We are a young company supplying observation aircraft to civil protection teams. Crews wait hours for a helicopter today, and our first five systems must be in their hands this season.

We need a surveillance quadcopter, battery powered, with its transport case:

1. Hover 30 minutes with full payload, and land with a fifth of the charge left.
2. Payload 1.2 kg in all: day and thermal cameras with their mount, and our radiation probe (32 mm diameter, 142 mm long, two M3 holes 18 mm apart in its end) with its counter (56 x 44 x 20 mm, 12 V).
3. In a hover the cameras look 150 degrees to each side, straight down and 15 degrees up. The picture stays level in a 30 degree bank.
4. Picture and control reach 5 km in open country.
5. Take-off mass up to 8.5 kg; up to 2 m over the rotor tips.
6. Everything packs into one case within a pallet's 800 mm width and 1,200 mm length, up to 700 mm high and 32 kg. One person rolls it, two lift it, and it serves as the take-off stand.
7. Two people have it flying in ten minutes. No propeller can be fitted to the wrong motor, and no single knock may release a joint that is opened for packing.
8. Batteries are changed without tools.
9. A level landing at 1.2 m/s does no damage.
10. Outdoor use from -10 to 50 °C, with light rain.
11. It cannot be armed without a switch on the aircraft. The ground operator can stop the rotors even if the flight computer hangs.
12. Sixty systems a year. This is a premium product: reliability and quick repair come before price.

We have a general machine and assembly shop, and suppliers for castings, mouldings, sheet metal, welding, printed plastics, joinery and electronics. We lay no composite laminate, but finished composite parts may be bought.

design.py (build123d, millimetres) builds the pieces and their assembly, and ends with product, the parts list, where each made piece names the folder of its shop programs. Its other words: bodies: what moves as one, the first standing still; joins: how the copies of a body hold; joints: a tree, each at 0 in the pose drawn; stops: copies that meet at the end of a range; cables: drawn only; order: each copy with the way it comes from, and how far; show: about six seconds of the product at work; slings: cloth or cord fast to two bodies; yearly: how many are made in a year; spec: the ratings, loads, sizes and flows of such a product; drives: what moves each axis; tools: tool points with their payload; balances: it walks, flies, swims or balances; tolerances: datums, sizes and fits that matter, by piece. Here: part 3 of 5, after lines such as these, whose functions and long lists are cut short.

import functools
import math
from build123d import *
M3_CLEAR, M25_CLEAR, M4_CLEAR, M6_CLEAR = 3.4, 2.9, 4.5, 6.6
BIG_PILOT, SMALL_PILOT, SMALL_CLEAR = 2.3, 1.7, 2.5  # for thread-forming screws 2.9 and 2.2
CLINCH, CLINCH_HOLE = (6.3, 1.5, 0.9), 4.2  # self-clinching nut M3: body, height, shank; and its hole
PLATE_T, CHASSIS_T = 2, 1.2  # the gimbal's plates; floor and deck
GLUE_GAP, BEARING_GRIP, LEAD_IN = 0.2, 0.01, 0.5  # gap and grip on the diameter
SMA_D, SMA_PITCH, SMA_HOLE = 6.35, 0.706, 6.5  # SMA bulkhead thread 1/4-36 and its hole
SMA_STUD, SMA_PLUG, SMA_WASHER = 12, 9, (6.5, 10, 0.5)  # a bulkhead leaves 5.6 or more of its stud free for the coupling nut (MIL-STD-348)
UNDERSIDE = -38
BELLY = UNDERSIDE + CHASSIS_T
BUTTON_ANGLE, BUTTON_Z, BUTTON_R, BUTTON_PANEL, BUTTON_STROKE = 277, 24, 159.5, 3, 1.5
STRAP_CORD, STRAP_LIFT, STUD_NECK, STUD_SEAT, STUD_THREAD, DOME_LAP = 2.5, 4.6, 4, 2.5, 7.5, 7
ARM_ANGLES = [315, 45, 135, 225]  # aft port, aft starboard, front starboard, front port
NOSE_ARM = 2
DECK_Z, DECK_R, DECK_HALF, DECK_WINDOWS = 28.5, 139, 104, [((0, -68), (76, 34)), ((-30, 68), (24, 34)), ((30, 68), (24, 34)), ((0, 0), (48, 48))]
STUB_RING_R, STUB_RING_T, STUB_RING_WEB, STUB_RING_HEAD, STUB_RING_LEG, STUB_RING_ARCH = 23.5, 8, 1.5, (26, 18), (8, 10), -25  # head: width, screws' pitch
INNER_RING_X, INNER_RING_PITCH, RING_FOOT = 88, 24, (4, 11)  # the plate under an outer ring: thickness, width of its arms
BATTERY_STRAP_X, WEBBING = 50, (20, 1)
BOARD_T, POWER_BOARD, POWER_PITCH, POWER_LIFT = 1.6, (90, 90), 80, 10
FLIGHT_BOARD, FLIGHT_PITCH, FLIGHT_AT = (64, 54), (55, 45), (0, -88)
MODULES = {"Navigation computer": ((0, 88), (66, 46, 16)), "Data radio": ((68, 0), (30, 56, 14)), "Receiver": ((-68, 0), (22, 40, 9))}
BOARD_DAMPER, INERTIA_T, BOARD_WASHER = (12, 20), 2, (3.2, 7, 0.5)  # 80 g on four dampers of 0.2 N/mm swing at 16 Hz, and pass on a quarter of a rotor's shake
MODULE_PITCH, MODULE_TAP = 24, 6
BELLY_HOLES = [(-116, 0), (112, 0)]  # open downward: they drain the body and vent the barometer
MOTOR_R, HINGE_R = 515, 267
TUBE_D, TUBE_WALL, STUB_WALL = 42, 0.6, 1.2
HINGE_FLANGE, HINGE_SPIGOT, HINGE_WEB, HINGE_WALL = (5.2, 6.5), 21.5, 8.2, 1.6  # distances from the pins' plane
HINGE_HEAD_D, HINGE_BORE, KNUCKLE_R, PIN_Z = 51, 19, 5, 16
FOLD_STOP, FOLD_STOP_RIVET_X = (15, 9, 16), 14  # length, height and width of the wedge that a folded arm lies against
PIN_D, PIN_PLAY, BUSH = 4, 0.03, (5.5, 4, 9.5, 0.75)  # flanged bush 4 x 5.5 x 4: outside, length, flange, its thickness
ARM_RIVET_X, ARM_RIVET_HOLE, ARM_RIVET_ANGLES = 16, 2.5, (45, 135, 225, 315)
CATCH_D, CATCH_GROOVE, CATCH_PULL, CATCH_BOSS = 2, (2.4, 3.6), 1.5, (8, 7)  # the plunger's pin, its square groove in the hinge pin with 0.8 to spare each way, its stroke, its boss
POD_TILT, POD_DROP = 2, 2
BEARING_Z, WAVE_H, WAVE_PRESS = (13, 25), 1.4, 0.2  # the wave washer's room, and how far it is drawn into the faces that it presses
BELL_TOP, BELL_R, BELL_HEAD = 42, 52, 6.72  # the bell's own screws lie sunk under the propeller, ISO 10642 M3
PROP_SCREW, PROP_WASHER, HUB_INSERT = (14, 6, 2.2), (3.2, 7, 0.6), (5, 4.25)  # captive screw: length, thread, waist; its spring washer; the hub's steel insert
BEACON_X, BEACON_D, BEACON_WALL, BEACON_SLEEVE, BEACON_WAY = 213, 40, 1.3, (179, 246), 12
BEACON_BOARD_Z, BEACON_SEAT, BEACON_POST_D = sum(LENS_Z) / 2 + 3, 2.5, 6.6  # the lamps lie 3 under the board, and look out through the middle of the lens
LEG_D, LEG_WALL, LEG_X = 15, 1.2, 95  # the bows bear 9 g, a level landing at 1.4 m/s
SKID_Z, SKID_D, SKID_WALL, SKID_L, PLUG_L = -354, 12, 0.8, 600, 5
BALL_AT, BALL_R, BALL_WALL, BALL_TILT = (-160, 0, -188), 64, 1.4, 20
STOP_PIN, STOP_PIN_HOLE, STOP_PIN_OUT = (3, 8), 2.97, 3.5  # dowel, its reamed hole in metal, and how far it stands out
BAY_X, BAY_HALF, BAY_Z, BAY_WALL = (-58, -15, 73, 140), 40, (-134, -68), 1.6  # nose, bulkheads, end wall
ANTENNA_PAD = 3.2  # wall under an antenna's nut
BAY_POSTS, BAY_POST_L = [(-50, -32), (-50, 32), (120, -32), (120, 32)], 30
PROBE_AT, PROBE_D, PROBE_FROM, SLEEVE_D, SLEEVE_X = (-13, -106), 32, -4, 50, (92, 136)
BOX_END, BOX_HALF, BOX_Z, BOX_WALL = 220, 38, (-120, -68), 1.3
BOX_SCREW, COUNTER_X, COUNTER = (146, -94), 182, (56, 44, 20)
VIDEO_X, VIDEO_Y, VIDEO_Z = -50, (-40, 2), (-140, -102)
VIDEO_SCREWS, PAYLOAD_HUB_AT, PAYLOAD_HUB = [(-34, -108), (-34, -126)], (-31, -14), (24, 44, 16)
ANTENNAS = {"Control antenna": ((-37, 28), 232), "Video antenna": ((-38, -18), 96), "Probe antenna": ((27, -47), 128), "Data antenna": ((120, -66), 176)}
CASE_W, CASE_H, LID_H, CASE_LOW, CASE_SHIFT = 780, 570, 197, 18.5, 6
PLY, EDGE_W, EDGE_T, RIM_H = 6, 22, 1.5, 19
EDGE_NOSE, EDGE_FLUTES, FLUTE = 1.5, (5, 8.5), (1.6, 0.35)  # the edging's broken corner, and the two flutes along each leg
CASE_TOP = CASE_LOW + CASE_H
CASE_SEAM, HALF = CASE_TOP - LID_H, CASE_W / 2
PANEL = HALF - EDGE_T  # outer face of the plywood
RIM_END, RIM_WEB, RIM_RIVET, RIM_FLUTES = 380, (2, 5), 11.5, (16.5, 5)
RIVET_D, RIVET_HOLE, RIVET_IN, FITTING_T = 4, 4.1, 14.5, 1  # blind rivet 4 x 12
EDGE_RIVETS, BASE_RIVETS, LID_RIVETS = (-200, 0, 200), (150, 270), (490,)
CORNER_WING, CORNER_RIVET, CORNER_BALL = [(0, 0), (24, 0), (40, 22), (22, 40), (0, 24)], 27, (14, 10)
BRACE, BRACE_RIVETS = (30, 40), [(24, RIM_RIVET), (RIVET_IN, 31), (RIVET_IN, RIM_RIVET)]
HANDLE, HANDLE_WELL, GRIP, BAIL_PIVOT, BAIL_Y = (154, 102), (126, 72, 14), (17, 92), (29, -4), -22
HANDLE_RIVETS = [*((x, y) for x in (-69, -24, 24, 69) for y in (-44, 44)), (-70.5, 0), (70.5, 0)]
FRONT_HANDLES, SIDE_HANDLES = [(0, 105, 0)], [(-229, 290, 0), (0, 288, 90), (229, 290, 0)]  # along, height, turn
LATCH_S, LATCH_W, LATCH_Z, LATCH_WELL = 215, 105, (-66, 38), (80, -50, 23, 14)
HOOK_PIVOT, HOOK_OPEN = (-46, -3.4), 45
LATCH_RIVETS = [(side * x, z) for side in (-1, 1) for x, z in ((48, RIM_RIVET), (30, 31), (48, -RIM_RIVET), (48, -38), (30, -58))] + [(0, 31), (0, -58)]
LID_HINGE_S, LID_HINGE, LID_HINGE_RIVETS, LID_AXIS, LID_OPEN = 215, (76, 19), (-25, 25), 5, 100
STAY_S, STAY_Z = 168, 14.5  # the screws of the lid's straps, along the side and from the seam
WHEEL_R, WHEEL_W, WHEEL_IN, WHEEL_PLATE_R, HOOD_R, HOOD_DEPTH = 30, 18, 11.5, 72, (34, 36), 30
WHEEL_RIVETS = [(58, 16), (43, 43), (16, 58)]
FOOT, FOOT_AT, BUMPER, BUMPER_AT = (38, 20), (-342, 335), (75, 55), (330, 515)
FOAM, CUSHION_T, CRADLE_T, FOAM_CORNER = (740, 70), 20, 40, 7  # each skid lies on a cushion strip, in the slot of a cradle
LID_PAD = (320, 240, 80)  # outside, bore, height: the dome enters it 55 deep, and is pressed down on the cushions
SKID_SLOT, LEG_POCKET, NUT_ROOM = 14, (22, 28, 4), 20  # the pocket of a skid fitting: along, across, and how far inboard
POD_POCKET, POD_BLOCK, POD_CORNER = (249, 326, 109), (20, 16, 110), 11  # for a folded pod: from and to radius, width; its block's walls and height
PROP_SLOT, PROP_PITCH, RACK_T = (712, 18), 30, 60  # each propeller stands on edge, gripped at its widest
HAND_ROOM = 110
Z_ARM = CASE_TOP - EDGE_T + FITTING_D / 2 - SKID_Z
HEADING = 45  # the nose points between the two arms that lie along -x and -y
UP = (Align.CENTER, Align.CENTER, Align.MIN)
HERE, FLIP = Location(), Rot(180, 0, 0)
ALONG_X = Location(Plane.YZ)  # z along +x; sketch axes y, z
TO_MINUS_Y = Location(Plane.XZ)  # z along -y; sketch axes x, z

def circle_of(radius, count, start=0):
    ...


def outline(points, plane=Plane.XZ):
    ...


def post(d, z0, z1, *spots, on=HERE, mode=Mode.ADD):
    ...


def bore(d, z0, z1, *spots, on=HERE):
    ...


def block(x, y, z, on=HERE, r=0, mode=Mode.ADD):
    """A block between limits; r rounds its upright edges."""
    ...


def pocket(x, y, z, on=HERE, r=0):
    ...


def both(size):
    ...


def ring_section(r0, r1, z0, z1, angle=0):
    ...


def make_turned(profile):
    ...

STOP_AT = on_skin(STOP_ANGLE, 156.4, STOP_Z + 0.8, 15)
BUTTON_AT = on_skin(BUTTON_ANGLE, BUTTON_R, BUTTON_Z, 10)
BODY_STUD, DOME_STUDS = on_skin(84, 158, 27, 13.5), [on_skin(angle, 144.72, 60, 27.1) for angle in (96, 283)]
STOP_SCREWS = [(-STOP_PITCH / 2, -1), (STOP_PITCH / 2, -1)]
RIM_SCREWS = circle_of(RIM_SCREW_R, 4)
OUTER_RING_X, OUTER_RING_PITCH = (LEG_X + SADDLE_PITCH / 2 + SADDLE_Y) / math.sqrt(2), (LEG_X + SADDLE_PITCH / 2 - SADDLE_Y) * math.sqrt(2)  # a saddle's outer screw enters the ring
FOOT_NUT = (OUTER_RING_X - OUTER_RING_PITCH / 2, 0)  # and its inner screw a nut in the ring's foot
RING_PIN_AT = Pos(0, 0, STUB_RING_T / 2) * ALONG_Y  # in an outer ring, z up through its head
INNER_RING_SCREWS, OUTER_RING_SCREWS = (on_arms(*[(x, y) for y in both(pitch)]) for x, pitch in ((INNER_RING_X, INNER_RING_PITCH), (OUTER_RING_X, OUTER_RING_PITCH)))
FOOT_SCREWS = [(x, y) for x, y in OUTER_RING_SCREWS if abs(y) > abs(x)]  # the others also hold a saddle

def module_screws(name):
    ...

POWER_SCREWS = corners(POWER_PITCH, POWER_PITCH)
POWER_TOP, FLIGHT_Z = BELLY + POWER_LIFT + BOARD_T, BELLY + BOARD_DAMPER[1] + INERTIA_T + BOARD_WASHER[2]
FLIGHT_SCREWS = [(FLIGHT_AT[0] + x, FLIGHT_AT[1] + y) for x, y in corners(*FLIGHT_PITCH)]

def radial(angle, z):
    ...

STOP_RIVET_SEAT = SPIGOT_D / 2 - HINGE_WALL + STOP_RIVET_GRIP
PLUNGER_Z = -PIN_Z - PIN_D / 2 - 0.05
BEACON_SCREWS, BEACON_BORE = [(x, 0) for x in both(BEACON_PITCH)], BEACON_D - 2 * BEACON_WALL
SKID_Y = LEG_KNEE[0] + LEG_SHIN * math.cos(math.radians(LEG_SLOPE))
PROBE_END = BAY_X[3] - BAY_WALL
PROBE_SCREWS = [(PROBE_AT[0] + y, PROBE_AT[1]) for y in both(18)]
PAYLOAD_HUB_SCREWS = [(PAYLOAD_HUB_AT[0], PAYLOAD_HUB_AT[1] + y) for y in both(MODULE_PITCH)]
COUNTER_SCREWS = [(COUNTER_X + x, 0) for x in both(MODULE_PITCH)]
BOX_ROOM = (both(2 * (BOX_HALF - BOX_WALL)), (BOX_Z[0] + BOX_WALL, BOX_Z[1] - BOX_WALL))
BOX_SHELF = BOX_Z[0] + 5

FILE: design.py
def make_bay_frame():
    nose, front, middle, end = BAY_X
    low, top, wide = *BAY_Z, both(2 * BAY_HALF)
    (y0, y1), (z0, z1) = BOX_ROOM
    with BuildPart() as frame:
        block((front, end), wide, BAY_Z)
        pocket((front + BAY_WALL, middle), (-BAY_HALF, BAY_HALF - BAY_WALL), (low + BAY_WALL, top - BAY_WALL))
        pocket((middle + BAY_WALL, PROBE_END), (-BAY_HALF, BAY_HALF - BAY_WALL), (low + BAY_WALL, top - BAY_WALL))
        block((nose, front + 10), wide, (top - BAY_WALL, top), r=5)
        extrude(outline([(nose + 4, top - 1), (front + 1, top - 1), (front + 1, top - 28)], Plane.XZ.offset(BAY_WALL - BAY_HALF)), -BAY_WALL)  # gusset
        for x in ((front + 10, middle - 8), (middle + 9, end - 30)):  # windows
            pocket(x, both(2 * BAY_HALF - 24), (top - BAY_WALL, top), r=8)
            pocket(x, both(2 * BAY_HALF - 24), (low, low + BAY_WALL), r=8)
            pocket(x, (low + 12, top - 12), (-BAY_HALF, BAY_WALL - BAY_HALF), TO_MINUS_Y, 8)
        bore(PROBE_D + 0.3, middle, middle + BAY_WALL, PROBE_AT, on=ALONG_X)
        pocket((middle, middle + BAY_WALL), (-BAY_HALF, PROBE_AT[0]), (PROBE_AT[1] - PROBE_D / 2 - 0.15, PROBE_AT[1] + PROBE_D / 2 + 0.15))
        bore(14, front, end, (22, -84), on=ALONG_X)  # cable way through all three walls
        block((y0 + 0.15, y1 - 0.15), (z0 + 0.15, z1 - 0.15), (end, end + 10), ALONG_X, 2)  # spigot of the box
        pocket((y0 + 5.5, y1 - 5.5), (BOX_SHELF, z1 - 1.6), (end, end + 10), ALONG_X)
        block((end, COUNTER_X + 22), both(30), (BOX_SHELF - BAY_WALL, BOX_SHELF))
        bore(SMALL_PILOT, -BOX_HALF, BOX_HALF, BOX_SCREW, on=TO_MINUS_Y)
        bore(M3_CLEAR, BOX_Z[0], BOX_SHELF, *COUNTER_SCREWS)
        bore(M3_CLEAR, PROBE_END, end, *PROBE_SCREWS, on=ALONG_X)
        bore(M3_CLEAR, front, front + BAY_WALL, *VIDEO_SCREWS, on=ALONG_X)
        bore(M3_CLEAR, top - BAY_WALL, top, *BAY_POSTS, *PAYLOAD_HUB_SCREWS)
        bore(7, low, low + BAY_WALL, *BAY_POSTS[2:])  # for the driver
        x, y = ANTENNAS["Probe antenna"][0]
        block((x - 10, x + 10), (y - 8, 11 - BAY_HALF), (low, low + ANTENNA_PAD), r=3)
        bore(SMA_HOLE, low, low + ANTENNA_PAD, (x, y))
        post(17, top - BAY_WALL, top - BAY_WALL + ANTENNA_PAD, ANTENNAS["Control antenna"][0])
        bore(SMA_HOLE, top - BAY_WALL, top + ANTENNA_PAD, ANTENNAS["Control antenna"][0])
        extrude(outline([(nose + 5, top), (front, top + 7), (front + 40, top)], Plane.XZ.offset(BAY_HALF)), -BAY_WALL)  # rib over the open side
    return frame.part


def make_bay_box():
    with BuildPart() as box:
        block(both(2 * BOX_HALF), BOX_Z, (BAY_X[3], BOX_END), ALONG_X, 3)
        block(both(2 * BOX_HALF + 2), (BOX_Z[0] - 1, BOX_Z[1] + 1), (BOX_END - 4, BOX_END), ALONG_X, 4)  # bead round the end
        pocket(*BOX_ROOM, (BAY_X[3], BOX_END - BOX_WALL), ALONG_X, 1.8)
        bore(SMALL_CLEAR, -BOX_HALF, BOX_HALF, BOX_SCREW, on=TO_MINUS_Y)
    return box.part


def make_probe():
    r = PROBE_D / 2
    with BuildPart() as probe:
        revolve(outline([(0, PROBE_FROM), (r - 5, PROBE_FROM), (r - 5, PROBE_FROM + 8), (r, PROBE_FROM + 12), (r, 40), (r + 1.5, 40), (r + 1.5, 48), (r, 48), (r, PROBE_END), (0, PROBE_END)]), Axis.Z)
        bore(3, PROBE_END - MODULE_TAP, PROBE_END, *[(y, 0) for y in both(18)])
    return probe.part


def make_probe_sleeve():
    with BuildPart() as sleeve:
        post(SLEEVE_D, *SLEEVE_X)
        bore(PROBE_D, *SLEEVE_X)
        for z in range(SLEEVE_X[0] + 5, SLEEVE_X[1] - 4, 7):
            revolve(ring_section(SLEEVE_D / 2 - 3, SLEEVE_D, z, z + 3), Axis.Z, mode=Mode.SUBTRACT)
    return sleeve.part


VIDEO_PLUG_AT, VIDEO_PORT = (-33, -35), (-44, -14)


def make_video_transmitter():
    with BuildPart() as unit:
        block((VIDEO_X, BAY_X[1]), VIDEO_Y, VIDEO_Z, r=3)
        for z in range(VIDEO_Z[0] + 6, VIDEO_Z[1] - 5, 6):
            pocket((VIDEO_X, VIDEO_X + 3), (VIDEO_Y[0] + 5, VIDEO_Y[1] - 5), (z, z + 3))
        bore(3, BAY_X[1] - MODULE_TAP, BAY_X[1], *VIDEO_SCREWS, on=ALONG_X)
        bore(SMA_D, VIDEO_Z[0], VIDEO_Z[0] + 10, ANTENNAS["Video antenna"][0])
        bore(3.5, VIDEO_Z[0], VIDEO_Z[0] + 6, *[(VIDEO_PLUG_AT[0] + x, VIDEO_PLUG_AT[1]) for x in both(5)])
        pocket(both(5), both(11), (-2, 0), Pos(*VIDEO_PORT, VIDEO_Z[1]))  # Ethernet socket
    return unit.part


def make_video_plug():
    with BuildPart() as plug:
        block(both(32), both(8), (-7, 0), r=2)
        pocket(both(8), both(10), (-7, -5))
        post(3.5, 0, 5.5, *[(x, 0) for x in both(5)])
    return plug.part


def make_antenna(name):
    """A rod pointing down from z = 0, with its SMA bulkhead above."""
    long, stud = ANTENNAS[name][1], SMA_D / 2
    rod = {"Control antenna": [(5.5, 0), (5.5, -20), (4.3, -24), (4.3, 12 - long), (5.5, 12 - long), (5.5, -long)],
           "Video antenna": [(5, 0), (5, -14), (3.2, -45), (2.5, -long)],
           "Probe antenna": [(4.5, 0), (4.5, -6), (2.2, -12), (2.2, 16 - long), (3.4, 13 - long), (3.4, -long)],
           "Data antenna": [(6.5, 0), (6.5, -22), (5.5, -26), (5, -90), (2.5, -long)]}[name]
    high = SMA_PLUG if name == "Video antenna" else SMA_STUD
    plug = [(0, 32), (2.6, 32), (2.6, high)] if name == "Probe antenna" else [(0, high)]
    return make_turned([*plug, (stud, high), (stud, 0), *rod, (0, -long)])


# ======================================================================== Flight case
# A wall's own frame: x along it, y up from the ground, z out of the plywood's outer face.

def turned_by(spots, x, y, angle):
    c, s = round(math.cos(math.radians(angle))), round(math.sin(math.radians(angle)))
    return [(x + c * a - s * b, y + s * a + c * b) for a, b in spots]


def wall_rivets(wall):
    """Rivets of the "front", "side" or "back" wall: those through one layer of metal, and those through two."""
    upright, corner = HALF - RIVET_IN, HALF - CORNER_RIVET
    short = [(s, z) for s in EDGE_RIVETS for z in (CASE_LOW + RIVET_IN, CASE_TOP - RIVET_IN)]
    short += [(s, z) for s in (-upright, upright) for z in (*BASE_RIVETS, *LID_RIVETS)] + [(0, CASE_SEAM + z) for z in both(2 * RIM_RIVET)]
    long = [(side * (HALF - s), CASE_SEAM + up * z) for side in (-1, 1) for up in (-1, 1) for s, z in BRACE_RIVETS]
    long += [(s, CASE_TOP - CORNER_RIVET) for s in (-corner, corner)]
    long += [(side * corner, CASE_LOW + CORNER_RIVET) for side in {"front": (-1, 1), "side": (-1,), "back": ()}[wall]]
    for handle in {"front": FRONT_HANDLES, "side": SIDE_HANDLES, "back": []}[wall]:
        short += turned_by(HANDLE_RIVETS, *handle)
    if wall == "front":
        long += [(s + x, CASE_SEAM + z) for s in (-LATCH_S, LATCH_S) for x, z in LATCH_RIVETS]
    if wall == "side":
        long += [(HALF - a, CASE_LOW + b) for a, b in WHEEL_RIVETS]
    if wall == "back":
        long += [(s + x, CASE_SEAM + z) for s in (-LID_HINGE_S, LID_HINGE_S) for x in LID_HINGE_RIVETS for z in both(2 * RIM_RIVET)]
    return short, long


def deck_rivets(sides):
    """Rivets of the top or bottom; sides: the ends, along x, that have ball corners."""
    edge, corner = HALF - RIVET_IN, HALF - CORNER_RIVET
    return [spot for s in EDGE_RIVETS for e in (-edge, edge) for spot in ((s, e), (e, s))], [(side * corner, y) for side in sides for y in (-corner, corner)]


WHEEL_NOTCH = (WHEEL_IN + HOOD_R[1] + 1.5, HOOD_DEPTH + 1)
WALL_Z = {"base": (CASE_LOW + EDGE_T + PLY, CASE_SEAM - RIM_WEB[0]), "lid": (CASE_SEAM + RIM_WEB[1], CASE_TOP - EDGE_T - PLY)}


def wheel_notches(spots):
    with BuildSketch() as notches:
        with Locations(*spots):
            RectangleRounded(2 * WHEEL_NOTCH[1], 2 * WHEEL_NOTCH[0], 3.5)
    return notches.sketch

def make_wall(wall, part):
    (z0, z1), half = WALL_Z[part], PANEL - PLY * (wall == "side")
    with BuildPart() as panel:
        with BuildSketch():
            with Locations((0, (z0 + z1) / 2)):
                Rectangle(2 * half, z1 - z0)
            with Locations(*[(s, z) for group in wall_rivets(wall) for s, z in group if z0 < z < z1]):
                Circle(RIVET_HOLE / 2, mode=Mode.SUBTRACT)
            for s, z, turn in {"front": FRONT_HANDLES, "side": SIDE_HANDLES, "back": []}[wall] * (part == "base"):
                with Locations((s, z)):
                    RectangleRounded(HANDLE_WELL[0] + 1, HANDLE_WELL[1] + 1, 8.5, rotation=turn, mode=Mode.SUBTRACT)
            if wall == "front":
                with Locations(*[(s, CASE_SEAM + (LATCH_WELL[1] + LATCH_WELL[2]) / 2) for s in (-LATCH_S, LATCH_S)]):
                    RectangleRounded(LATCH_WELL[0], LATCH_WELL[2] - LATCH_WELL[1] + 1, 8.5, mode=Mode.SUBTRACT)
            if wall == "side":
                with Locations((STAY_S, CASE_SEAM + (STAY_Z if part == "lid" else -STAY_Z))):
                    Circle(M4_CLEAR / 2, mode=Mode.SUBTRACT)
            if (wall, part) == ("side", "base"):
                with Locations((HALF - WHEEL_IN, CASE_LOW + WHEEL_IN)):
                    Circle(HOOD_R[1] + 0.5, mode=Mode.SUBTRACT)
            if (wall, part) == ("back", "base"):
                add(wheel_notches([(s, CASE_LOW) for s in (-PANEL, PANEL)]), mode=Mode.SUBTRACT)
            if (wall, part) == ("back", "lid"):
                with Locations(*[(side * BUMPER_AT[0], BUMPER_AT[1]) for side in (-1, 1)]):
                    Circle(M6_CLEAR / 2, mode=Mode.SUBTRACT)
        extrude(amount=-PLY)
    return panel.part


def make_base_front_panel():
    return make_wall("front", "base")


def make_base_side_panel():
    return make_wall("side", "base")


def make_base_back_panel():
    return make_wall("back", "base")


def make_lid_front_panel():
    return make_wall("front", "lid")


def make_lid_side_panel():
    return make_wall("side", "lid")


def make_lid_back_panel():
    return make_wall("back", "lid")


def make_top_panel():
    with BuildPart() as panel:
        with BuildSketch():
            Rectangle(2 * PANEL, 2 * PANEL)
            with Locations(*sum(deck_rivets((-1, 1)), [])):
                Circle(RIVET_HOLE / 2, mode=Mode.SUBTRACT)
        extrude(amount=-PLY)
    return panel.part


def make_bottom_panel():
    with BuildPart() as panel:
        with BuildSketch():
            Rectangle(2 * PANEL, 2 * PANEL)
            with Locations(*sum(deck_rivets((-1,)), [])):
                Circle(RIVET_HOLE / 2, mode=Mode.SUBTRACT)
            with Locations(*[(FOOT_AT[0], side * FOOT_AT[1]) for side in (-1, 1)]):
                Circle(M6_CLEAR / 2, mode=Mode.SUBTRACT)
            with Locations((HALF, -PANEL), (HALF, PANEL)):
                RectangleRounded(2 * WHEEL_NOTCH[0], 2 * WHEEL_NOTCH[1], 3.5, mode=Mode.SUBTRACT)
        extrude(amount=-PLY)
    return panel.part


EDGE_END, BRACE_Z = HALF - EDGE_W, BRACE_RIVETS[1][1]
# ends and rivet holes of each angle, along its own z
EDGES = {"Long edge angle": (-EDGE_END, EDGE_END, EDGE_RIVETS),
         "Side edge angle": (-EDGE_END, HALF - WHEEL_PLATE_R - 1, EDGE_RIVETS),
         "Back edge angle": (WHEEL_NOTCH[1] - PANEL, PANEL - WHEEL_NOTCH[1], EDGE_RIVETS),
         "Front upright angle": (CASE_LOW + EDGE_W, CASE_SEAM - RIM_H, (*BASE_RIVETS, CASE_SEAM - BRACE_Z)),
         "Back upright angle": (CASE_LOW + WHEEL_PLATE_R + 1, CASE_SEAM - RIM_H, (*BASE_RIVETS, CASE_SEAM - BRACE_Z)),
         "Lid upright angle": (CASE_SEAM + RIM_H, CASE_TOP - EDGE_W, (CASE_SEAM + BRACE_Z, *LID_RIVETS))}


EDGE_FACE = [(EDGE_NOSE, 0), *((at + s, deep) for at in EDGE_FLUTES for s, deep in ((-FLUTE[0] / 2, 0), (0, FLUTE[1]), (FLUTE[0] / 2, 0))), (EDGE_W, 0), (EDGE_W, EDGE_T)]
EDGE_SECTION = [*EDGE_FACE, (EDGE_T, EDGE_T), *((y, x) for x, y in reversed(EDGE_FACE))]


def make_edge(name):
    z0, z1, holes = EDGES[name]
    with BuildPart() as edge:
        extrude(outline(EDGE_SECTION, Plane.XY.offset(z0)), z1 - z0)
        bore(RIVET_HOLE, 0, EDGE_T, *[(RIVET_IN, z) for z in holes], on=ALONG_X)
        bore(RIVET_HOLE, -EDGE_T, 0, *[(RIVET_IN, z) for z in holes], on=TO_MINUS_Y)
    return edge.part


def make_long_edge_angle():
    return make_edge("Long edge angle")


def make_side_edge_angle():
    return make_edge("Side edge angle")


def make_back_edge_angle():
    return make_edge("Back edge angle")


def make_front_upright_angle():
    return make_edge("Front upright angle")


def make_back_upright_angle():
    return make_edge("Back upright angle")


def make_lid_upright_angle():
    return make_edge("Lid upright angle")


# tongue and groove sections as (height from the seam, out of the plywood)
RIM_FACE = [(RIM_H, 0), (RIM_H, EDGE_T), *((at + s, EDGE_T - deep) for at in RIM_FLUTES for s, deep in ((FLUTE[0] / 2, 0), (0, FLUTE[1]), (-FLUTE[0] / 2, 0))), (0, EDGE_T)]
RIM_SECTIONS = {"base": [*((-y, z) for y, z in RIM_FACE), (0, -1.7), (3, -2.3), (3, -3.7), (0, -4.3), (0, -7.3), (-6, -7.3), (-6, -6.1), (-RIM_WEB[0], -6.1), (-RIM_WEB[0], 0)],
                "lid": [*RIM_FACE, (0, -1.2), (3.4, -1.5), (3.4, -4.5), (0, -4.8), (0, -7.3), (8, -7.3), (8, -6.1), (RIM_WEB[1], -6.1), (RIM_WEB[1], 0)]}
RIM_GAP = (LATCH_S - LATCH_WELL[0] / 2, LATCH_S + LATCH_WELL[0] / 2)
RIM_SPANS = {"port": ("side", -RIM_END, RIM_END), "starboard": ("side", -RIM_END, RIM_END), "back": ("back", -RIM_END, RIM_END), "front": ("front", -RIM_GAP[0], RIM_GAP[0]),
             "corner": ("front", RIM_GAP[1], RIM_END), "starboard corner": ("front", -RIM_END, -RIM_GAP[1])}


def rim_holes(part, span):
    wall, s0, s1 = RIM_SPANS[span]
    height = RIM_RIVET if part == "lid" else -RIM_RIVET
    return sorted((s, height) for group in wall_rivets(wall) for s, z in group if s0 < s < s1 and z == CASE_SEAM + height)


def stay_holes(part, span):
    return [(s, STAY_Z if part == "lid" else -STAY_Z) for s in {"port": [STAY_S], "starboard": [-STAY_S]}.get(span, [])]


def make_rim(part, span):
    _, s0, s1 = RIM_SPANS[span]
    with BuildPart() as rim:
        extrude(outline(RIM_SECTIONS[part], Plane.YZ.offset(s0)), s1 - s0, dir=(1, 0, 0))
        bore(RIVET_HOLE, 0, EDGE_T, *rim_holes(part, span))
        for spot in stay_holes(part, span):
            bore(M4_CLEAR, 0, EDGE_T, spot)
    return rim.part


def make_base_front_rim():
    return make_rim("base", "front")


def make_base_corner_rim():
    return make_rim("base", "corner")


def make_base_starboard_corner_rim():
    return make_rim("base", "starboard corner")


def make_base_port_rim():
    return make_rim("base", "port")


def make_base_starboard_rim():
    return make_rim("base", "starboard")


def make_base_back_rim():
    return make_rim("base", "back")


def make_lid_front_rim():
    return make_rim("lid", "front")


def make_lid_corner_rim():
    return make_rim("lid", "corner")


def make_lid_starboard_corner_rim():
    return make_rim("lid", "starboard corner")


def make_lid_port_rim():
    return make_rim("lid", "port")


def make_lid_starboard_rim():
    return make_rim("lid", "starboard")


def make_lid_back_rim():
    return make_rim("lid", "back")


def make_ball_corner():
    """Sits on the corner at the origin; the case lies in +x, +y, +z."""
    near, far = EDGE_W + EDGE_T + 0.2, CORNER_WING[2][0] - EDGE_T - 0.4
    pad = [(near, near), (far, near), (near, far)]
    faces = (Plane.XY, Plane.YZ, Plane.ZX)
    with BuildPart() as corner:
        with Locations((CORNER_BALL[1] - 1,) * 3):
            Sphere(CORNER_BALL[0])
        for face in faces:
            extrude(outline([(a or -FITTING_T, b or -FITTING_T) for a, b in CORNER_WING], face), -FITTING_T)
        pocket(*[(0, 60)] * 3)
        for face in faces:
            extrude(outline(pad, face), EDGE_T)
            bore(RIVET_HOLE, -FITTING_T, EDGE_T, (CORNER_RIVET, CORNER_RIVET), on=Location(face))
    return corner.part


def make_brace():
    """Wraps the upright edge at the origin, above the seam."""
    with BuildPart() as brace:
        for face in (ALONG_X * Pos(0, 0, -FITTING_T), TO_MINUS_Y):
            block((-FITTING_T, BRACE[0]), (0.2, BRACE[1]), (0, FITTING_T), face)
            bore(RIVET_HOLE, 0, FITTING_T, *BRACE_RIVETS, on=face)
        fillet([e for e in brace.edges() if abs(e.length - FITTING_T) < 1e-6 and e.center().Z == BRACE[1] and max(e.center().X, e.center().Y) == BRACE[0]], 4)
    return brace.part


def make_handle_dish():
    (wide, high, deep), barrel, (pivot, sunk) = HANDLE_WELL, both(GRIP[1] - 2), BAIL_PIVOT
    with BuildPart() as dish:
        block(both(HANDLE[0]), both(HANDLE[1]), (0, EDGE_T), r=11)
        block(both(wide), both(high), (-deep, 0), r=8)
        pocket(both(wide - 2), both(high - 2), (1 - deep, EDGE_T), r=7)
        block(barrel, (pivot - 22, high / 2), (-deep, 2 - deep))
        post(13, *barrel, (pivot, sunk - 1), on=ALONG_X)
        block(barrel, (pivot - 2, high / 2), (-deep, 0))
        post(6, 2 - deep, 4 - deep, *[(x, pivot - 15) for x in (-32, 0, 32)])
        with Locations(*[(x, HANDLE_RIVETS[1][1] - 2, EDGE_T) for x in (-45, -8, 8, 45)]):  # the heads that hold the bail's bracket
            Cone(3.5, 2, 1.5, align=UP)
        bore(6.1, *barrel, BAIL_PIVOT, on=ALONG_X)
        bore(RIVET_HOLE, 0, EDGE_T, *HANDLE_RIVETS)
    return dish.part


def make_handle_bail():
    reach, (pivot, sunk) = GRIP[1] / 2 + 6, BAIL_PIVOT
    with BuildPart() as bail:
        with BuildLine(Plane.XY.offset(sunk)) as path:
            FilletPolyline((20 - reach, pivot), (-reach, pivot), (-reach, BAIL_Y), (reach, BAIL_Y), (reach, pivot), (reach - 20, pivot), radius=5)
        with BuildSketch(Plane(origin=(20 - reach, pivot, sunk), z_dir=(1, 0, 0))):
            Circle(3)
        sweep(path=path.wire())
    return bail.part


def make_handle_grip():
    with BuildPart() as grip:
        post(GRIP[0], *both(GRIP[1]), (BAIL_Y, BAIL_PIVOT[1]), on=ALONG_X)
        bore(6, *both(GRIP[1]), (BAIL_Y, BAIL_PIVOT[1]), on=ALONG_X)
    return grip.part


def make_latch_half(up):
    """The dish of a butterfly latch under the seam (up = -1), or its keeper over it."""
    wide, low, high, deep = LATCH_WELL
    side = (0.3, 80) if up > 0 else (-80, -0.3)
    with BuildPart() as half:
        block(both(LATCH_W), LATCH_Z, (0, EDGE_T + FITTING_T), r=16)
        pocket(both(2 * LATCH_W), both(2 * RIM_H + 0.4), (0, EDGE_T))  # steps over the rims
        block(both(wide - 1), (low, high), (-deep, EDGE_T), r=8)
        pocket(both(wide - 3), (low + 1, high - 1), (1 - deep, 3), r=7)
        block(both(2 * LATCH_W), side, both(60), mode=Mode.INTERSECT)
        bore(RIVET_HOLE, 0, 3, *LATCH_RIVETS)
        if up > 0:
            block(both(40), (5, 9), (-deep, -5))
        else:
            block(both(46), (-42, -6), (-deep, -4.8), r=3)
            for x in ((-19, -15.1), (15.1, 19)):
                block(x, (HOOK_PIVOT[0] - 2, HOOK_PIVOT[0] + 2), (-deep, HOOK_PIVOT[1] + 1.8))
            post(2, -19, 19, HOOK_PIVOT, on=ALONG_X)
    return half.part


def make_latch_hook():
    with BuildPart() as hook:
        block(both(30), (HOOK_PIVOT[0], 12), (-4.8, -3.4))
        block(both(30), (9, 12), (-10, -4.8))  # over the keeper
        post(4.4, -15, 15, HOOK_PIVOT, on=ALONG_X)
        post(24, -4.8, -1, (0, -24))
        extrude(outline([(-9, -20), (-23, -44), (23, -44), (9, -20)], Plane.XY.offset(-1)), 1.6)  # the butterfly
        bore(2.1, -15, 15, HOOK_PIVOT, on=ALONG_X)
    return hook.part


def make_lid_strap():
    """Webbing that hangs in a loop inside the shut case, and is taut when the lid stands open"""
    arm = math.hypot(PANEL + LID_AXIS - STAY_S, STAY_Z)
    taut = 2 * arm * math.sin(math.radians(LID_OPEN / 2) + math.asin(STAY_Z / arm))
    wall, low = -PLY - WEBBING[1] / 2, -(taut - 14) / 2
    with BuildPart() as strap:
        with BuildLine(Plane.YZ) as path:
            FilletPolyline((6 - STAY_Z, wall), (-STAY_Z - 6, wall), (-40, -16), (low, -16), (low, -24), (-10, -24), (STAY_Z - 5.5, wall), (STAY_Z + 7, wall), radius=2)
        with BuildSketch(Plane.XZ.offset(STAY_Z - 6)):
            with Locations((0, wall)):
                Rectangle(*WEBBING)
        sweep(path=path.wire())
        bore(M4_CLEAR, -PLY - 2, 0, (0, -STAY_Z), (0, STAY_Z))
    return strap.part


def make_lid_hinge_leaf(up):
    long, wide = LID_HINGE
    with BuildPart() as leaf:
        block(both(long), sorted((up * 4, up * wide)), (EDGE_T, EDGE_T + FITTING_T))
        for x0, x1 in [both(long / 3 - 0.4)] if up > 0 else [(-long / 2, -long / 6), (long / 6, long / 2)]:
            post(7, x0, x1, (0, LID_AXIS), on=ALONG_X)
            block((x0, x1), sorted((0, up * 5)), (EDGE_T, EDGE_T + FITTING_T))
        post(4 + 0.1 * (up > 0), *both(long), (0, LID_AXIS), on=ALONG_X, mode=Mode.SUBTRACT if up > 0 else Mode.ADD)
        bore(RIVET_HOLE, 0, 3, *[(x, up * RIM_RIVET) for x in LID_HINGE_RIVETS])
    return leaf.part


WHEEL_MID = -HOOD_DEPTH / 2 + 1


def make_wheel_housing():
    """Side plate, hood and axle; the case's corner is at the origin."""
    hub = (WHEEL_IN, WHEEL_IN)
    with BuildPart() as housing:
        post(2 * WHEEL_PLATE_R, 0, EDGE_T + FITTING_T)
        post(2 * HOOD_R[1], -HOOD_DEPTH, 0, hub)
        bore(2 * HOOD_R[0], 2 - HOOD_DEPTH, 0, hub)
        block((0, 100), (0, 100), both(100), mode=Mode.INTERSECT)
        post(18, 0, 7, hub)
        post(8, -HOOD_DEPTH, 9, hub)
        post(12, WHEEL_MID + WHEEL_W / 2 + 0.2, 0, hub)
        post(12, -HOOD_DEPTH, WHEEL_MID - WHEEL_W / 2 - 0.2, hub)
        bore(RIVET_HOLE, 0, 3, *WHEEL_RIVETS)
    return housing.part


def make_wheel():
    with BuildPart() as wheel:
        Cylinder(WHEEL_R, WHEEL_W)
        fillet(wheel.edges().filter_by(GeomType.CIRCLE), 6)
        bore(8.1, *both(WHEEL_W))
        bore(9, *both(WHEEL_W), *circle_of(15, 6))
    return wheel.part


def make_rubber_pad(size, taper):
    d, h = size
    return make_turned([(M6_CLEAR / 2, 0), (d / 2, 0), (d / 2 - taper / 5, h / 2), (d / 2 - taper / 2, 0.8 * h), (d / 2 - taper, h), (7, h), (7, 8), (M6_CLEAR / 2, 8)])


TRACK = round(SKID_Y)


def make_cushion():
    with BuildPart() as cushion:
        with BuildSketch():
            RectangleRounded(*FOAM, FOAM_CORNER)
            with Locations((FOOT_AT[0], FOOT_AT[1] - TRACK)):  # clear of a foot's nut
                Circle(NUT_ROOM / 2, mode=Mode.SUBTRACT)
        extrude(amount=CUSHION_T)
    return cushion.part


def make_cradle():
    """It stops a skid at its ends and at both fittings"""
    with BuildPart() as cradle:
        with BuildSketch():
            RectangleRounded(*FOAM, FOAM_CORNER)
            SlotOverall(SKID_L + 2 * PLUG_L + 2, SKID_SLOT, mode=Mode.SUBTRACT)
            with Locations(*[(x, -LEG_POCKET[2]) for x in both(2 * LEG_X)]):
                RectangleRounded(*LEG_POCKET[:2], FOAM_CORNER, mode=Mode.SUBTRACT)
        extrude(amount=CRADLE_T)
    return cradle.part


def make_pod_block():
    """A pod sinks 44 into it as the folded aircraft is lowered, and its arm stays folded"""
    inner, outer, wide = POD_POCKET
    with BuildPart() as holder:
        with BuildSketch():
            RectangleRounded(outer - inner + 2 * POD_BLOCK[0], wide + 2 * POD_BLOCK[1], 2 * POD_CORNER)
            RectangleRounded(outer - inner, wide, POD_CORNER, mode=Mode.SUBTRACT)
        extrude(amount=POD_BLOCK[2])
    return holder.part


def make_propeller_rack():
    with BuildPart() as rack:
        with BuildSketch():
            RectangleRounded(FOAM[0], 2 * FOAM[1], FOAM_CORNER)
            with GridLocations(0, PROP_PITCH, 1, 4):
                SlotOverall(*PROP_SLOT, mode=Mode.SUBTRACT)
            Rectangle(HAND_ROOM, 3 * PROP_PITCH, mode=Mode.SUBTRACT)  # for a hand at the hubs, and the long antenna
        extrude(amount=RACK_T)
    return rack.part


def make_lid_pad():
    return make_ring(LID_PAD[1], LID_PAD[0], 0, LID_PAD[2])


# ======================================================================== Standard parts

def make_button_screw(d, length):
    head, high, key = {2.5: (4.7, 1.4, 1.5), 3: (5.7, 1.65, 2), 4: (7.6, 2.2, 2.5), 6: (10.5, 3.3, 4)}[d]
    with BuildPart() as screw:
        revolve(outline([(0, -length), (0.38 * d, -length), (d / 2, 0.12 * d - length), (d / 2, 0), (head / 2, 0), (head / 2, 0.2 * high), (0.4 * head, 0.65 * high), (0.23 * head, high), (0, high)]), Axis.Z)
        with BuildSketch(Plane.XY.offset(high)):
            RegularPolygon(key / 2, 6, major_radius=False)
        extrude(amount=-0.65 * high, mode=Mode.SUBTRACT)
    return screw.part


def make_captive_screw():
    long, threaded, waist = PROP_SCREW
    with BuildPart() as screw:
        add(make_button_screw(3, long))
        revolve(ring_section(waist / 2, 3, threaded - long, -PROP_WASHER[2]), Axis.Z, mode=Mode.SUBTRACT)
    return screw.part


def make_clinch_nut():
    body, high, shank = CLINCH
    return make_turned([(1.5, -shank), (CLINCH_HOLE / 2, -shank), (CLINCH_HOLE / 2, 0), (body / 2, 0), (body / 2, high), (1.5, high)])


def make_countersunk_screw(d, length):
    high = (BELL_HEAD - d) / 2
    with BuildPart() as screw:
        revolve(outline([(0, -length), (0.4 * d, -length), (d / 2, 0.1 * d - length), (d / 2, -high), (BELL_HEAD / 2, 0), (0, 0)]), Axis.Z)
        with BuildSketch():
            RegularPolygon(1, 6, major_radius=False)
        extrude(amount=-1.1, mode=Mode.SUBTRACT)
    return screw.part


def make_tapping_screw(d, length):
    head, high = 1.9 * d, 0.83 * d
    with BuildPart() as screw:
        revolve(outline([(0, -length), (0.1 * d, -length), (d / 2, 0.8 * d - length), (d / 2, 0), (head / 2, 0), (head / 2, 0.58 * high), (head / 3, high), (0, high)]), Axis.Z)
        for angle in (0, 90):
            pocket(both(d), both(0.22 * d), (0.45 * high, high), Rot(0, 0, angle))
    return screw.part


def make_nut(d, flats, high, collar=0):
    with BuildPart() as nut:
        with BuildSketch():
            RegularPolygon(flats / 2, 6, major_radius=False)
        extrude(amount=high)
        if collar:
            post(0.94 * flats, high, high + collar)
        bore(d, 0, high + collar)
    return nut.part


def make_ring(inside, outside, z0, z1):
    with BuildPart() as ring:
        revolve(ring_section(inside / 2, outside / 2, z0, z1), Axis.Z)
    return ring.part


def make_blind_rivet(d, grip, head, crown):
    return make_turned([(0, 0.3 * crown), (0.3 * d, 0.3 * crown), (0.3 * d, crown), (head / 2, 0.35 * crown), (head / 2, 0), (d / 2, 0), (d / 2, -grip),
                        (0.72 * d, -grip - 0.4 * d), (0.54 * d, -grip - 0.95 * d), (0, -grip - 0.95 * d)])


def make_bearing_ring(size, outer):
    inside, outside, wide = size
    split = inside + 0.32 * (outside - inside)
    return make_ring(split + 0.1, outside, 0, wide) if outer else make_ring(inside, split, 0, wide)


def make_wave_washer():
    thick, wave = 0.3, (WAVE_H - 0.3) / 2 + WAVE_PRESS
    inner, outer = (Edge.make_spline([(x, y, wave + wave * math.cos(3 * math.atan2(y, x))) for x, y in circle_of(r, 36)], periodic=True) for r in (11.5, 13.8))
    with BuildPart() as washer:
        extrude(Face.make_surface_from_curves(inner, outer), amount=thick, dir=(0, 0, 1))
    return washer.part


def make_circlip():
    with BuildPart() as clip:
        with BuildSketch():
            with Locations((0, 0.44)):
                Circle(8.9)
            with Locations((-3.35, -8), (3.35, -8)):
                RectangleRounded(3.4, 4.2, 1)
            Circle(7.15, mode=Mode.SUBTRACT)
            Rectangle(3.3, 12, align=(Align.CENTER, Align.MAX), mode=Mode.SUBTRACT)
            with Locations((-3.35, -8.5), (3.35, -8.5)):
                Circle(0.85, mode=Mode.SUBTRACT)
        extrude(amount=1)
    return clip.part


def make_e_clip():
    with BuildPart() as clip:
        with BuildSketch():
            Circle(3.5)
            Circle(1.6, mode=Mode.SUBTRACT)
            Rectangle(4, 2.7, align=(Align.MIN, Align.CENTER), mode=Mode.SUBTRACT)
        extrude(amount=0.6)
    return clip.part


def make_stop_pin():
    r, long = STOP_PIN[0] / 2, STOP_PIN[1]
    return make_turned([(0, 0), (r - 0.3, 0), (r, 0.3), (r, long - 0.3), (r - 0.3, long), (0, long)])


def make_bush():
    outside, long, flange, thick = BUSH
    return make_turned([(PIN_D / 2, thick - long), (outside / 2 - 0.3, thick - long), (outside / 2, thick - long + 0.5), (outside / 2, 0), (flange / 2, 0), (flange / 2, thick), (PIN_D / 2, thick)])


def make_plunger_body():
    long = CATCH_BOSS[1]
    with BuildPart() as body:
        revolve(outline([(0, -long), (2, -long), (2, -0.4), (1.6, 0), (0, 0)]), Axis.Z)
        with BuildSketch(Plane.XY.offset(-long)):
            RegularPolygon(3, 6, major_radius=False)
        extrude(amount=-1.5)
        bore(CATCH_D + 0.05, -long - 1.5, 0)
        bore(2.9, -2 - CATCH_PULL, -1)
    return body.part


def make_plunger_pin():
    """Pin and pull knob; its spring is inside the unit."""
    r, tip, knob = CATCH_D / 2, -PIN_Z - CATCH_GROOVE[0] / 2 - PLUNGER_Z, -CATCH_BOSS[1] - 1.5
    return make_turned([(0, knob - 4.5), (3.5, knob - 4.5), (3.5, knob - 3), (2, knob - 1.5), (2, knob), (r, knob), (r, -2), (1.4, -2), (1.4, -1), (r, -1), (r, tip - 0.1), (r - 0.1, tip), (0, tip)])


def make_spring_pin(d, long, wall, lead):
    with BuildPart() as pin:
        revolve(outline([(d / 2 - wall, -long), ((d - wall) / 2, -long), (d / 2, lead - long), (d / 2, -lead), ((d - wall) / 2, 0), (d / 2 - wall, 0)]), Axis.Z)
        pocket((-d, 0), both(0.1), (-long, 0))
    return pin.part


def make_led():
    with BuildPart() as led:
        revolve(outline([(0, 0), (1.9, 0), (1.9, 1), (1.5, 1), (1.5, 3.7), (1.1, 4.7), (0, 5.2)]), Axis.Z)
        for x in both(2.5):
            block((x - 0.25, x + 0.25), both(0.5), (-4, 0))
    return led.part


# ======================================================================== Where each copy stands

COPIES, JOINS = {}, []  # copy: (body, place); joins within one body


def place(piece, body, *places):
    """Adds copies of a piece to a body, and gives their names."""
    first = sum(name.rpartition("-")[0] == piece for name in COPIES) + 1
    names = [f"{piece}-{first + k}" for k in range(len(places))]
    COPIES.update({name: (body, at) for name, at in zip(names, places)})
    return names


def row(frame, spots, z, flip=False):
    return [frame * Pos(x, y, z) * (FLIP if flip else HERE) for x, y in spots]


def point(frame, x=0, y=0, z=0):
    return [round(v, 3) for v in (frame * Pos(x, y, z)).position]


def way(frame, x=0, y=0, z=1):
    return [round(v, 5) + 0.0 for v in (frame * Pos(x, y, z)).position - frame.position]


def put(copies, towards=(0, 0, 1), travel=40, **more):
    return {"put": copies, "from": list(towards), "travel": travel, **more}


def fasten(copies, travel=15):
    """Steps that bring fasteners in along their own axes."""
    ways = {}
    for name in copies:
        ways.setdefault(tuple(way(COPIES[name][1])), []).append(name)
    return [put(names, towards, travel) for towards, names in ways.items()]


def first(copies):
    return {"put": copies}


def group(name, *steps):
    return {"group": name, "steps": list(steps)}


def join(how, one, others):
    JOINS.extend([one[0], other, how] for other in others)


M3X6, M3X8, M3X12, M3X16, M25X8, M25X10 = (f"Screw {size}, thread lock" for size in ("M3x6", "M3x8", "M3x12", "M3x16", "M2.5x8", "M2.5x10"))
SMALL, SMALL_LONG, BIG, BIG_LONG = (f"Tapping screw {size}" for size in ("2.2x6.5", "2.2x9.5", "2.9x9.5", "2.9x13"))
ABOVE, BELOW = (0, 0, 1), (0, 0, -1)

CASE = Pos(CASE_SHIFT, 0, 0) * Rot(0, 0, HEADING)
AIR = Pos(0, 0, Z_ARM) * Rot(0, 0, HEADING)
ARMS = [AIR * Rot(0, 0, angle) for angle in ARM_ANGLES]
HINGES = [arm * Pos(HINGE_R, 0, 0) for arm in ARMS]
PODS = [arm * Pos(MOTOR_R, 0, 0) * Rot(0, -POD_TILT, 0) * Pos(0, 0, -POD_DROP) for arm in ARMS]
GIMBAL = AIR * Pos(*BALL_AT) * Rot(0, 0, 180)
BALL = GIMBAL * Rot(0, BALL_TILT, 0)
BEACON = ARMS[NOSE_ARM] * Pos(BEACON_X, 0, 0)
WALL_ANGLES = {"front": 180, "port": 270, "back": 0, "starboard": 90}
WALLS = {name: CASE * Rot(0, 0, angle) * Pos(PANEL, 0, 0) * ALONG_X for name, angle in WALL_ANGLES.items()}
WHEELS = [WALLS["port"] * Pos(HALF, CASE_LOW) * Rot(0, 0, 90), WALLS["starboard"] * Pos(-HALF, CASE_LOW)]


HANDLES = [WALLS[name] * Pos(s, z) * Rot(0, 0, turn) for name, handles in (("front", FRONT_HANDLES), ("port", SIDE_HANDLES), ("starboard", SIDE_HANDLES)) for s, z, turn in handles]
LATCHES = [WALLS["front"] * Pos(side * LATCH_S, CASE_SEAM) for side in (-1, 1)]


def by_height(piece, places):
    """Copies above the seam belong to the lid."""
    return [name for at in places for name in place(piece, "lid" if at.position.Z > CASE_SEAM else "case", at)]


def bolts(size, screw, heads, nuts, washer):
    return [*fasten(by_height(screw, heads), 45), *fasten(by_height(f"Washer {size}", nuts)), *fasten(by_height(f"Lock nut {size}", [at * Pos(0, 0, washer) for at in nuts]))]


def build_case():
    top, bottom = CASE * Pos(0, 0, CASE_TOP - EDGE_T), CASE * Pos(0, 0, CASE_LOW + EDGE_T) * FLIP
    kinds = {"front": "front", "port": "side", "back": "back", "starboard": "side"}
    hand = {name: -1 if name == "starboard" else 1 for name in WALLS}
    floor, inner = place("Bottom panel", "case", bottom), CASE * Pos(0, 0, WALL_Z["base"][0])
    cushions = place("Foam cushion", "case", *[inner * at for y in (TRACK, FOAM[1] / 2) for at in (Pos(0, y, 0), Pos(0, -y, CUSHION_T) * FLIP)])
    cradles = place("Foam cradle", "case", *[inner * Rot(0, 0, turn) * Pos(0, TRACK, CUSHION_T) for turn in (0, 180)])
    rack = place("Propeller rack", "case", inner * Pos(0, 0, CUSHION_T))
    holders = place("Pod block", "case", *[inner * Rot(0, 0, angle) * Pos(sum(POD_POCKET[:2]) / 2, 0, 0) for angle in ARM_ANGLES])
    roof, pad = place("Top panel", "lid", top), place("Lid pad", "lid", top * Pos(0, 0, -PLY - LID_PAD[2]))
    join("glue", floor, cushions + holders)
    for cushion, above in zip(cushions, cradles + 2 * rack):
        join("glue", [cushion], [above])
    join("glue", pad, roof)
    feet, bumpers = ([*fasten(by_height(piece, row(frame, spots, 0))), *bolts("M6", "Screw M6x25", row(frame, spots, 8), row(frame, spots, -PLY, True), 1.6)]
                     for piece, frame, spots in (("Case foot", bottom, [(FOOT_AT[0], s * FOOT_AT[1]) for s in (-1, 1)]), ("Case bumper", WALLS["back"], [(s * BUMPER_AT[0], BUMPER_AT[1]) for s in (-1, 1)])))
    steps = [first(floor), *feet, *[put([cushion]) for cushion in cushions], put(cradles), put(rack), put(holders)]
    for on, title, towards in (("case", "Base", ABOVE), ("lid", "Lid", BELOW)):
        walls, rims = [], []
        for name, frame in WALLS.items():
            turned = frame * (Pos(0, 0, -PLY) * Rot(0, 180, 0) if hand[name] < 0 else HERE)
            walls.append(put(place(f"{title} {kinds[name]} panel", on, turned), way(frame), 30))
            at = frame * Pos(0, CASE_SEAM)
            rims.append(put(place(f"{title} {name} rim", on, at), towards, 30))
            if name == "front":
                rims.append(put(place(f"{title} corner rim", on, at) + place(f"{title} starboard corner rim", on, at), towards, 30))
        steps += [*walls, *rims] if on == "case" else [group("lid", first(roof), put(pad, BELOW), *walls, *bumpers, *rims), put(["@lid"])]
    for name in ("port", "starboard"):
        at, ends = WALLS[name] * Pos(hand[name] * STAY_S, CASE_SEAM), [(0, -STAY_Z), (0, STAY_Z)]
        steps += [{"put": place("Lid strap", "case", at), "in_place": "threaded"}, *bolts("M4", "Screw M4x16", row(at, ends, EDGE_T), row(at, ends, -PLY - WEBBING[1], True), 0.8)]
    for name, angle in WALL_ANGLES.items():
        side = CASE * Rot(0, 0, angle)
        upper = side * Location(Plane((HALF, 0, CASE_TOP), x_dir=(-1, 0, 0), z_dir=(0, -1, 0)))
        lower = side * Location(Plane((HALF, 0, CASE_LOW), x_dir=(-1, 0, 0) if hand[name] > 0 else (0, 0, 1), z_dir=(0, hand[name], 0)))
        upright = side * Rot(0, 0, 180) * Pos(-HALF, -HALF, 0)
        at_back = name in ("port", "back")
        steps += [put(place("Long edge angle", "lid", upper), way(side, 0.7, 0, 0.7), 20),
                  put(place({"front": "Long", "side": "Side", "back": "Back"}[kinds[name]] + " edge angle", "case", lower), way(side, 0.7, 0, -0.7), 20),
                  put(place("Lid upright angle", "lid", upright) + place(("Back" if at_back else "Front") + " upright angle", "case", upright), way(upright, -0.7, -0.7, 0), 20)]
    over = Rot(0, 0, 90) * FLIP  # turns a corner fitting upside down
    for name, angle in WALL_ANGLES.items():
        upright = CASE * Rot(0, 0, angle + 180) * Pos(-HALF, -HALF, 0)
        seam = upright * Pos(0, 0, CASE_SEAM)
        steps.append(put(place("Seam brace", "lid", seam) + place("Seam brace", "case", seam * over), way(upright, -0.7, -0.7, 0), 20))
        for at in [upright * Pos(0, 0, CASE_TOP) * over] + [upright * Pos(0, 0, CASE_LOW)] * (name not in ("port", "back")):
            steps.append(put(by_height("Ball corner", [at]), way(at, -0.58, -0.58, -0.58), 25))
    for k, at in enumerate(HANDLES, 1):
        steps.append(put(place("Handle dish", "case", at) + place("Handle bail", f"handle {k}", at) + place("Handle grip", f"handle {k}", at), way(at), 30))
    for k, at in enumerate(LATCHES, 1):
        steps.append(put(place("Latch dish", "case", at) + place("Latch hook", f"latch {k}", at) + place("Latch keeper", "lid", at), way(at), 30))
    for at in row(WALLS["back"], [(side * LID_HINGE_S, CASE_SEAM) for side in (-1, 1)], 0):
        steps.append(put(place("Base hinge leaf", "case", at) + place("Lid hinge leaf", "lid", at), way(at), 30))
    for k, at in enumerate(WHEELS, 1):
        steps.append(put(place("Wheel housing", "case", at) + place("Wheel", f"wheel {k}", at * Pos(WHEEL_IN, WHEEL_IN, WHEEL_MID)), way(at), 50))
    faces = [(frame, hand[name], wall_rivets(kinds[name])) for name, frame in WALLS.items()] + [(top, 1, deck_rivets((-1, 1))), (bottom, 1, deck_rivets((-1,)))]
    for frame, side, (short, long) in faces:
        steps += fasten(by_height("Case rivet", row(frame, [(side * s, z) for s, z in short], EDGE_T))
                        + by_height("Fitting rivet", row(frame, [(side * s, z) for s, z in long], EDGE_T + FITTING_T)))
    return steps


def arm_rivets(body, hinge_half):
    return fasten(place("Arm rivet", body, *[hinge_half * radial(angle, -ARM_RIVET_X) * Pos(0, 0, TUBE_D / 2) for angle in ARM_RIVET_ANGLES]))


def build_floor():
    on = "airframe"
    floor = place("Floor", on, AIR * Pos(0, 0, UNDERSIDE))
    steps = [first(floor), put(place("Cable grommet", on, *row(AIR, BELLY_HOLES, BELLY)))]
    for k, arm in enumerate(ARMS):
        foot, nut = (place(name, on, arm * Pos(*FOOT_NUT, BELLY + z)) for name, z in (("Ring foot", 0), ("Clinch nut M3", RING_FOOT[0])))
        inner, outer = (place(f"{name} stub ring", on, ring_at(k, x)) for name, x in (("Inner", INNER_RING_X), ("Outer", OUTER_RING_X)))
        grommet = place("Nose arm grommet" if k == NOSE_ARM else "Arm grommet", on, ring_at(k, INNER_RING_X) * Rot(0, 180, 0))
        join("press", foot, nut)
        join("glue", floor, foot)
        steps += [group(f"foot {k + 1}", first(foot), put(nut)), put([f"@foot {k + 1}"]), put(inner + outer), put(grommet, way(arm, -1, 0, 0), 10)]
    steps += [*fasten(place(M3X6, on, *row(AIR, INNER_RING_SCREWS, UNDERSIDE, True))), *fasten(place(M3X12, on, *row(AIR, FOOT_SCREWS, UNDERSIDE, True))),
              put(place("Board spacer", on, *row(AIR, POWER_SCREWS, BELLY))), put(place("Board damper", on, *row(AIR, FLIGHT_SCREWS, BELLY))),
              *fasten(place(M3X6, on, *row(AIR, POWER_SCREWS + FLIGHT_SCREWS, UNDERSIDE, True))),
              put(place("Power board", on, AIR * Pos(0, 0, POWER_TOP - BOARD_T))), *fasten(place(M3X6, on, *row(AIR, POWER_SCREWS, POWER_TOP))),
              put(place("Inertia plate", on, AIR * Pos(*FLIGHT_AT, BELLY + BOARD_DAMPER[1]))), put(place("Washer M3", on, *row(AIR, FLIGHT_SCREWS, FLIGHT_Z - BOARD_WASHER[2]))),
              put(place("Flight board", on, AIR * Pos(*FLIGHT_AT, FLIGHT_Z))), *fasten(place(M3X8, on, *row(AIR, FLIGHT_SCREWS, FLIGHT_Z + BOARD_T)))]
    for name, (at, _) in MODULES.items():
        steps += [put(place(name, on, AIR * Pos(*at, BELLY))), *fasten(place(M3X6, on, *row(AIR, module_screws(name), UNDERSIDE, True)))]
    return group("floor", *steps, *fit_antenna("Data antenna", UNDERSIDE, CHASSIS_T))


def ring_at(k, x):
    return ARMS[k] * Pos(x - STUB_RING_T / 2, 0, 0) * ALONG_X

def build_body():
    on = "airframe"
    shell = place("Body shell", on, AIR)
    stud, button = place("Strap stud", on, AIR * BODY_STUD), AIR * BUTTON_AT
    stop = place("Dome stop", on, AIR)
    join("glue", shell, stop)  # bedded in sealant, which shuts its slot
    steps = [first(shell), *fasten(stud), *fasten(place("Lock nut M3", on, AIR * BODY_STUD * Pos(0, 0, -STUD_SEAT) * FLIP)),
             put(stop, way(AIR * STOP_AT, z=-1), 25),
             *fasten(place(SMALL, on, *row(AIR * STOP_AT, STOP_SCREWS, -0.3))),
             put(place("Safety button", on, button) + place("Safety button cap", "button", button), way(button), 30),
             *fasten(place("Safety button nut", on, button * Pos(0, 0, -BUTTON_PANEL) * FLIP), 25),
             build_floor(), put(["@floor"], BELOW, 80), *fasten(place(BIG, on, *row(AIR, RIM_SCREWS, UNDERSIDE, True)))]
    for k, hinge in enumerate(HINGES):
        fork_at, out = hinge * Rot(0, 90, 0), way(hinge, 1, 0, 0)
        tube = place("Nose stub tube" if k == NOSE_ARM else "Stub tube", on, fork_at * Pos(0, 0, -HINGE_FLANGE[1]) * Rot(0, 180, 0))
        fork, wedge, guard = place("Hinge fork", on, fork_at), place("Fold stop", on, hinge), place("Fold bush", on, fork_at * Pos(0, 0, -HINGE_FLANGE[0]))
        join("glue", tube, fork + shell + wedge + [f"{name} stub ring-{k + 1}" for name in ("Inner", "Outer")])
        join("snap", fork, guard)
        stub = [first(tube), put(fork, out), *arm_rivets(on, fork_at), put(guard, out, 20),
                put(wedge, BELOW, 20), *fasten(place("Stop rivet", on, hinge * Pos(-FOLD_STOP_RIVET_X, 0, -STOP_RIVET_SEAT) * FLIP))]
        if k == NOSE_ARM:
            housing, lens, cap = (place(f"Beacon {name}", on, BEACON) for name in ("housing", "lens", "cap"))
            join("glue", housing, tube + lens)
            board_at = BEACON * Pos(0, 0, BEACON_BOARD_Z + BOARD_T) * FLIP
            bush = place("Cable bush", on, BEACON * Pos(0, 0, 0.25 - TUBE_D / 2))
            join("glue", tube, bush)
            stub += [put(bush, BELOW, 15), put(housing, way(hinge, -1, 0, 0), 175), put(place("Beacon board", on, board_at), BELOW),
                     put(lens, BELOW), put(cap, BELOW), *fasten(place(SMALL_LONG, on, *row(board_at, BEACON_SCREWS, BOARD_T + BEACON_SEAT)), 40)]
        pin = place("Ring pin", on, ring_at(k, OUTER_RING_X) * RING_PIN_AT * Pos(0, 0, DECK_Z - LEAD_IN))
        join("press", [f"Outer stub ring-{k + 1}"], pin)  # it is sold oversize, and drawn as fitted
        steps += [group(f"stub {k + 1}", *stub), put([f"@stub {k + 1}"], out, 110), *fasten(pin)]
    return steps


def fit_antenna(name, z, panel):
    at = AIR * Pos(*ANTENNAS[name][0], z)
    steps = [put(place(name, "airframe", at), BELOW)]
    if panel:
        steps += [*fasten(place("SMA lock washer", "airframe", at * Pos(0, 0, panel)), 32), *fasten(place("SMA nut", "airframe", at * Pos(0, 0, panel + SMA_WASHER[2])), 32)]
    return steps
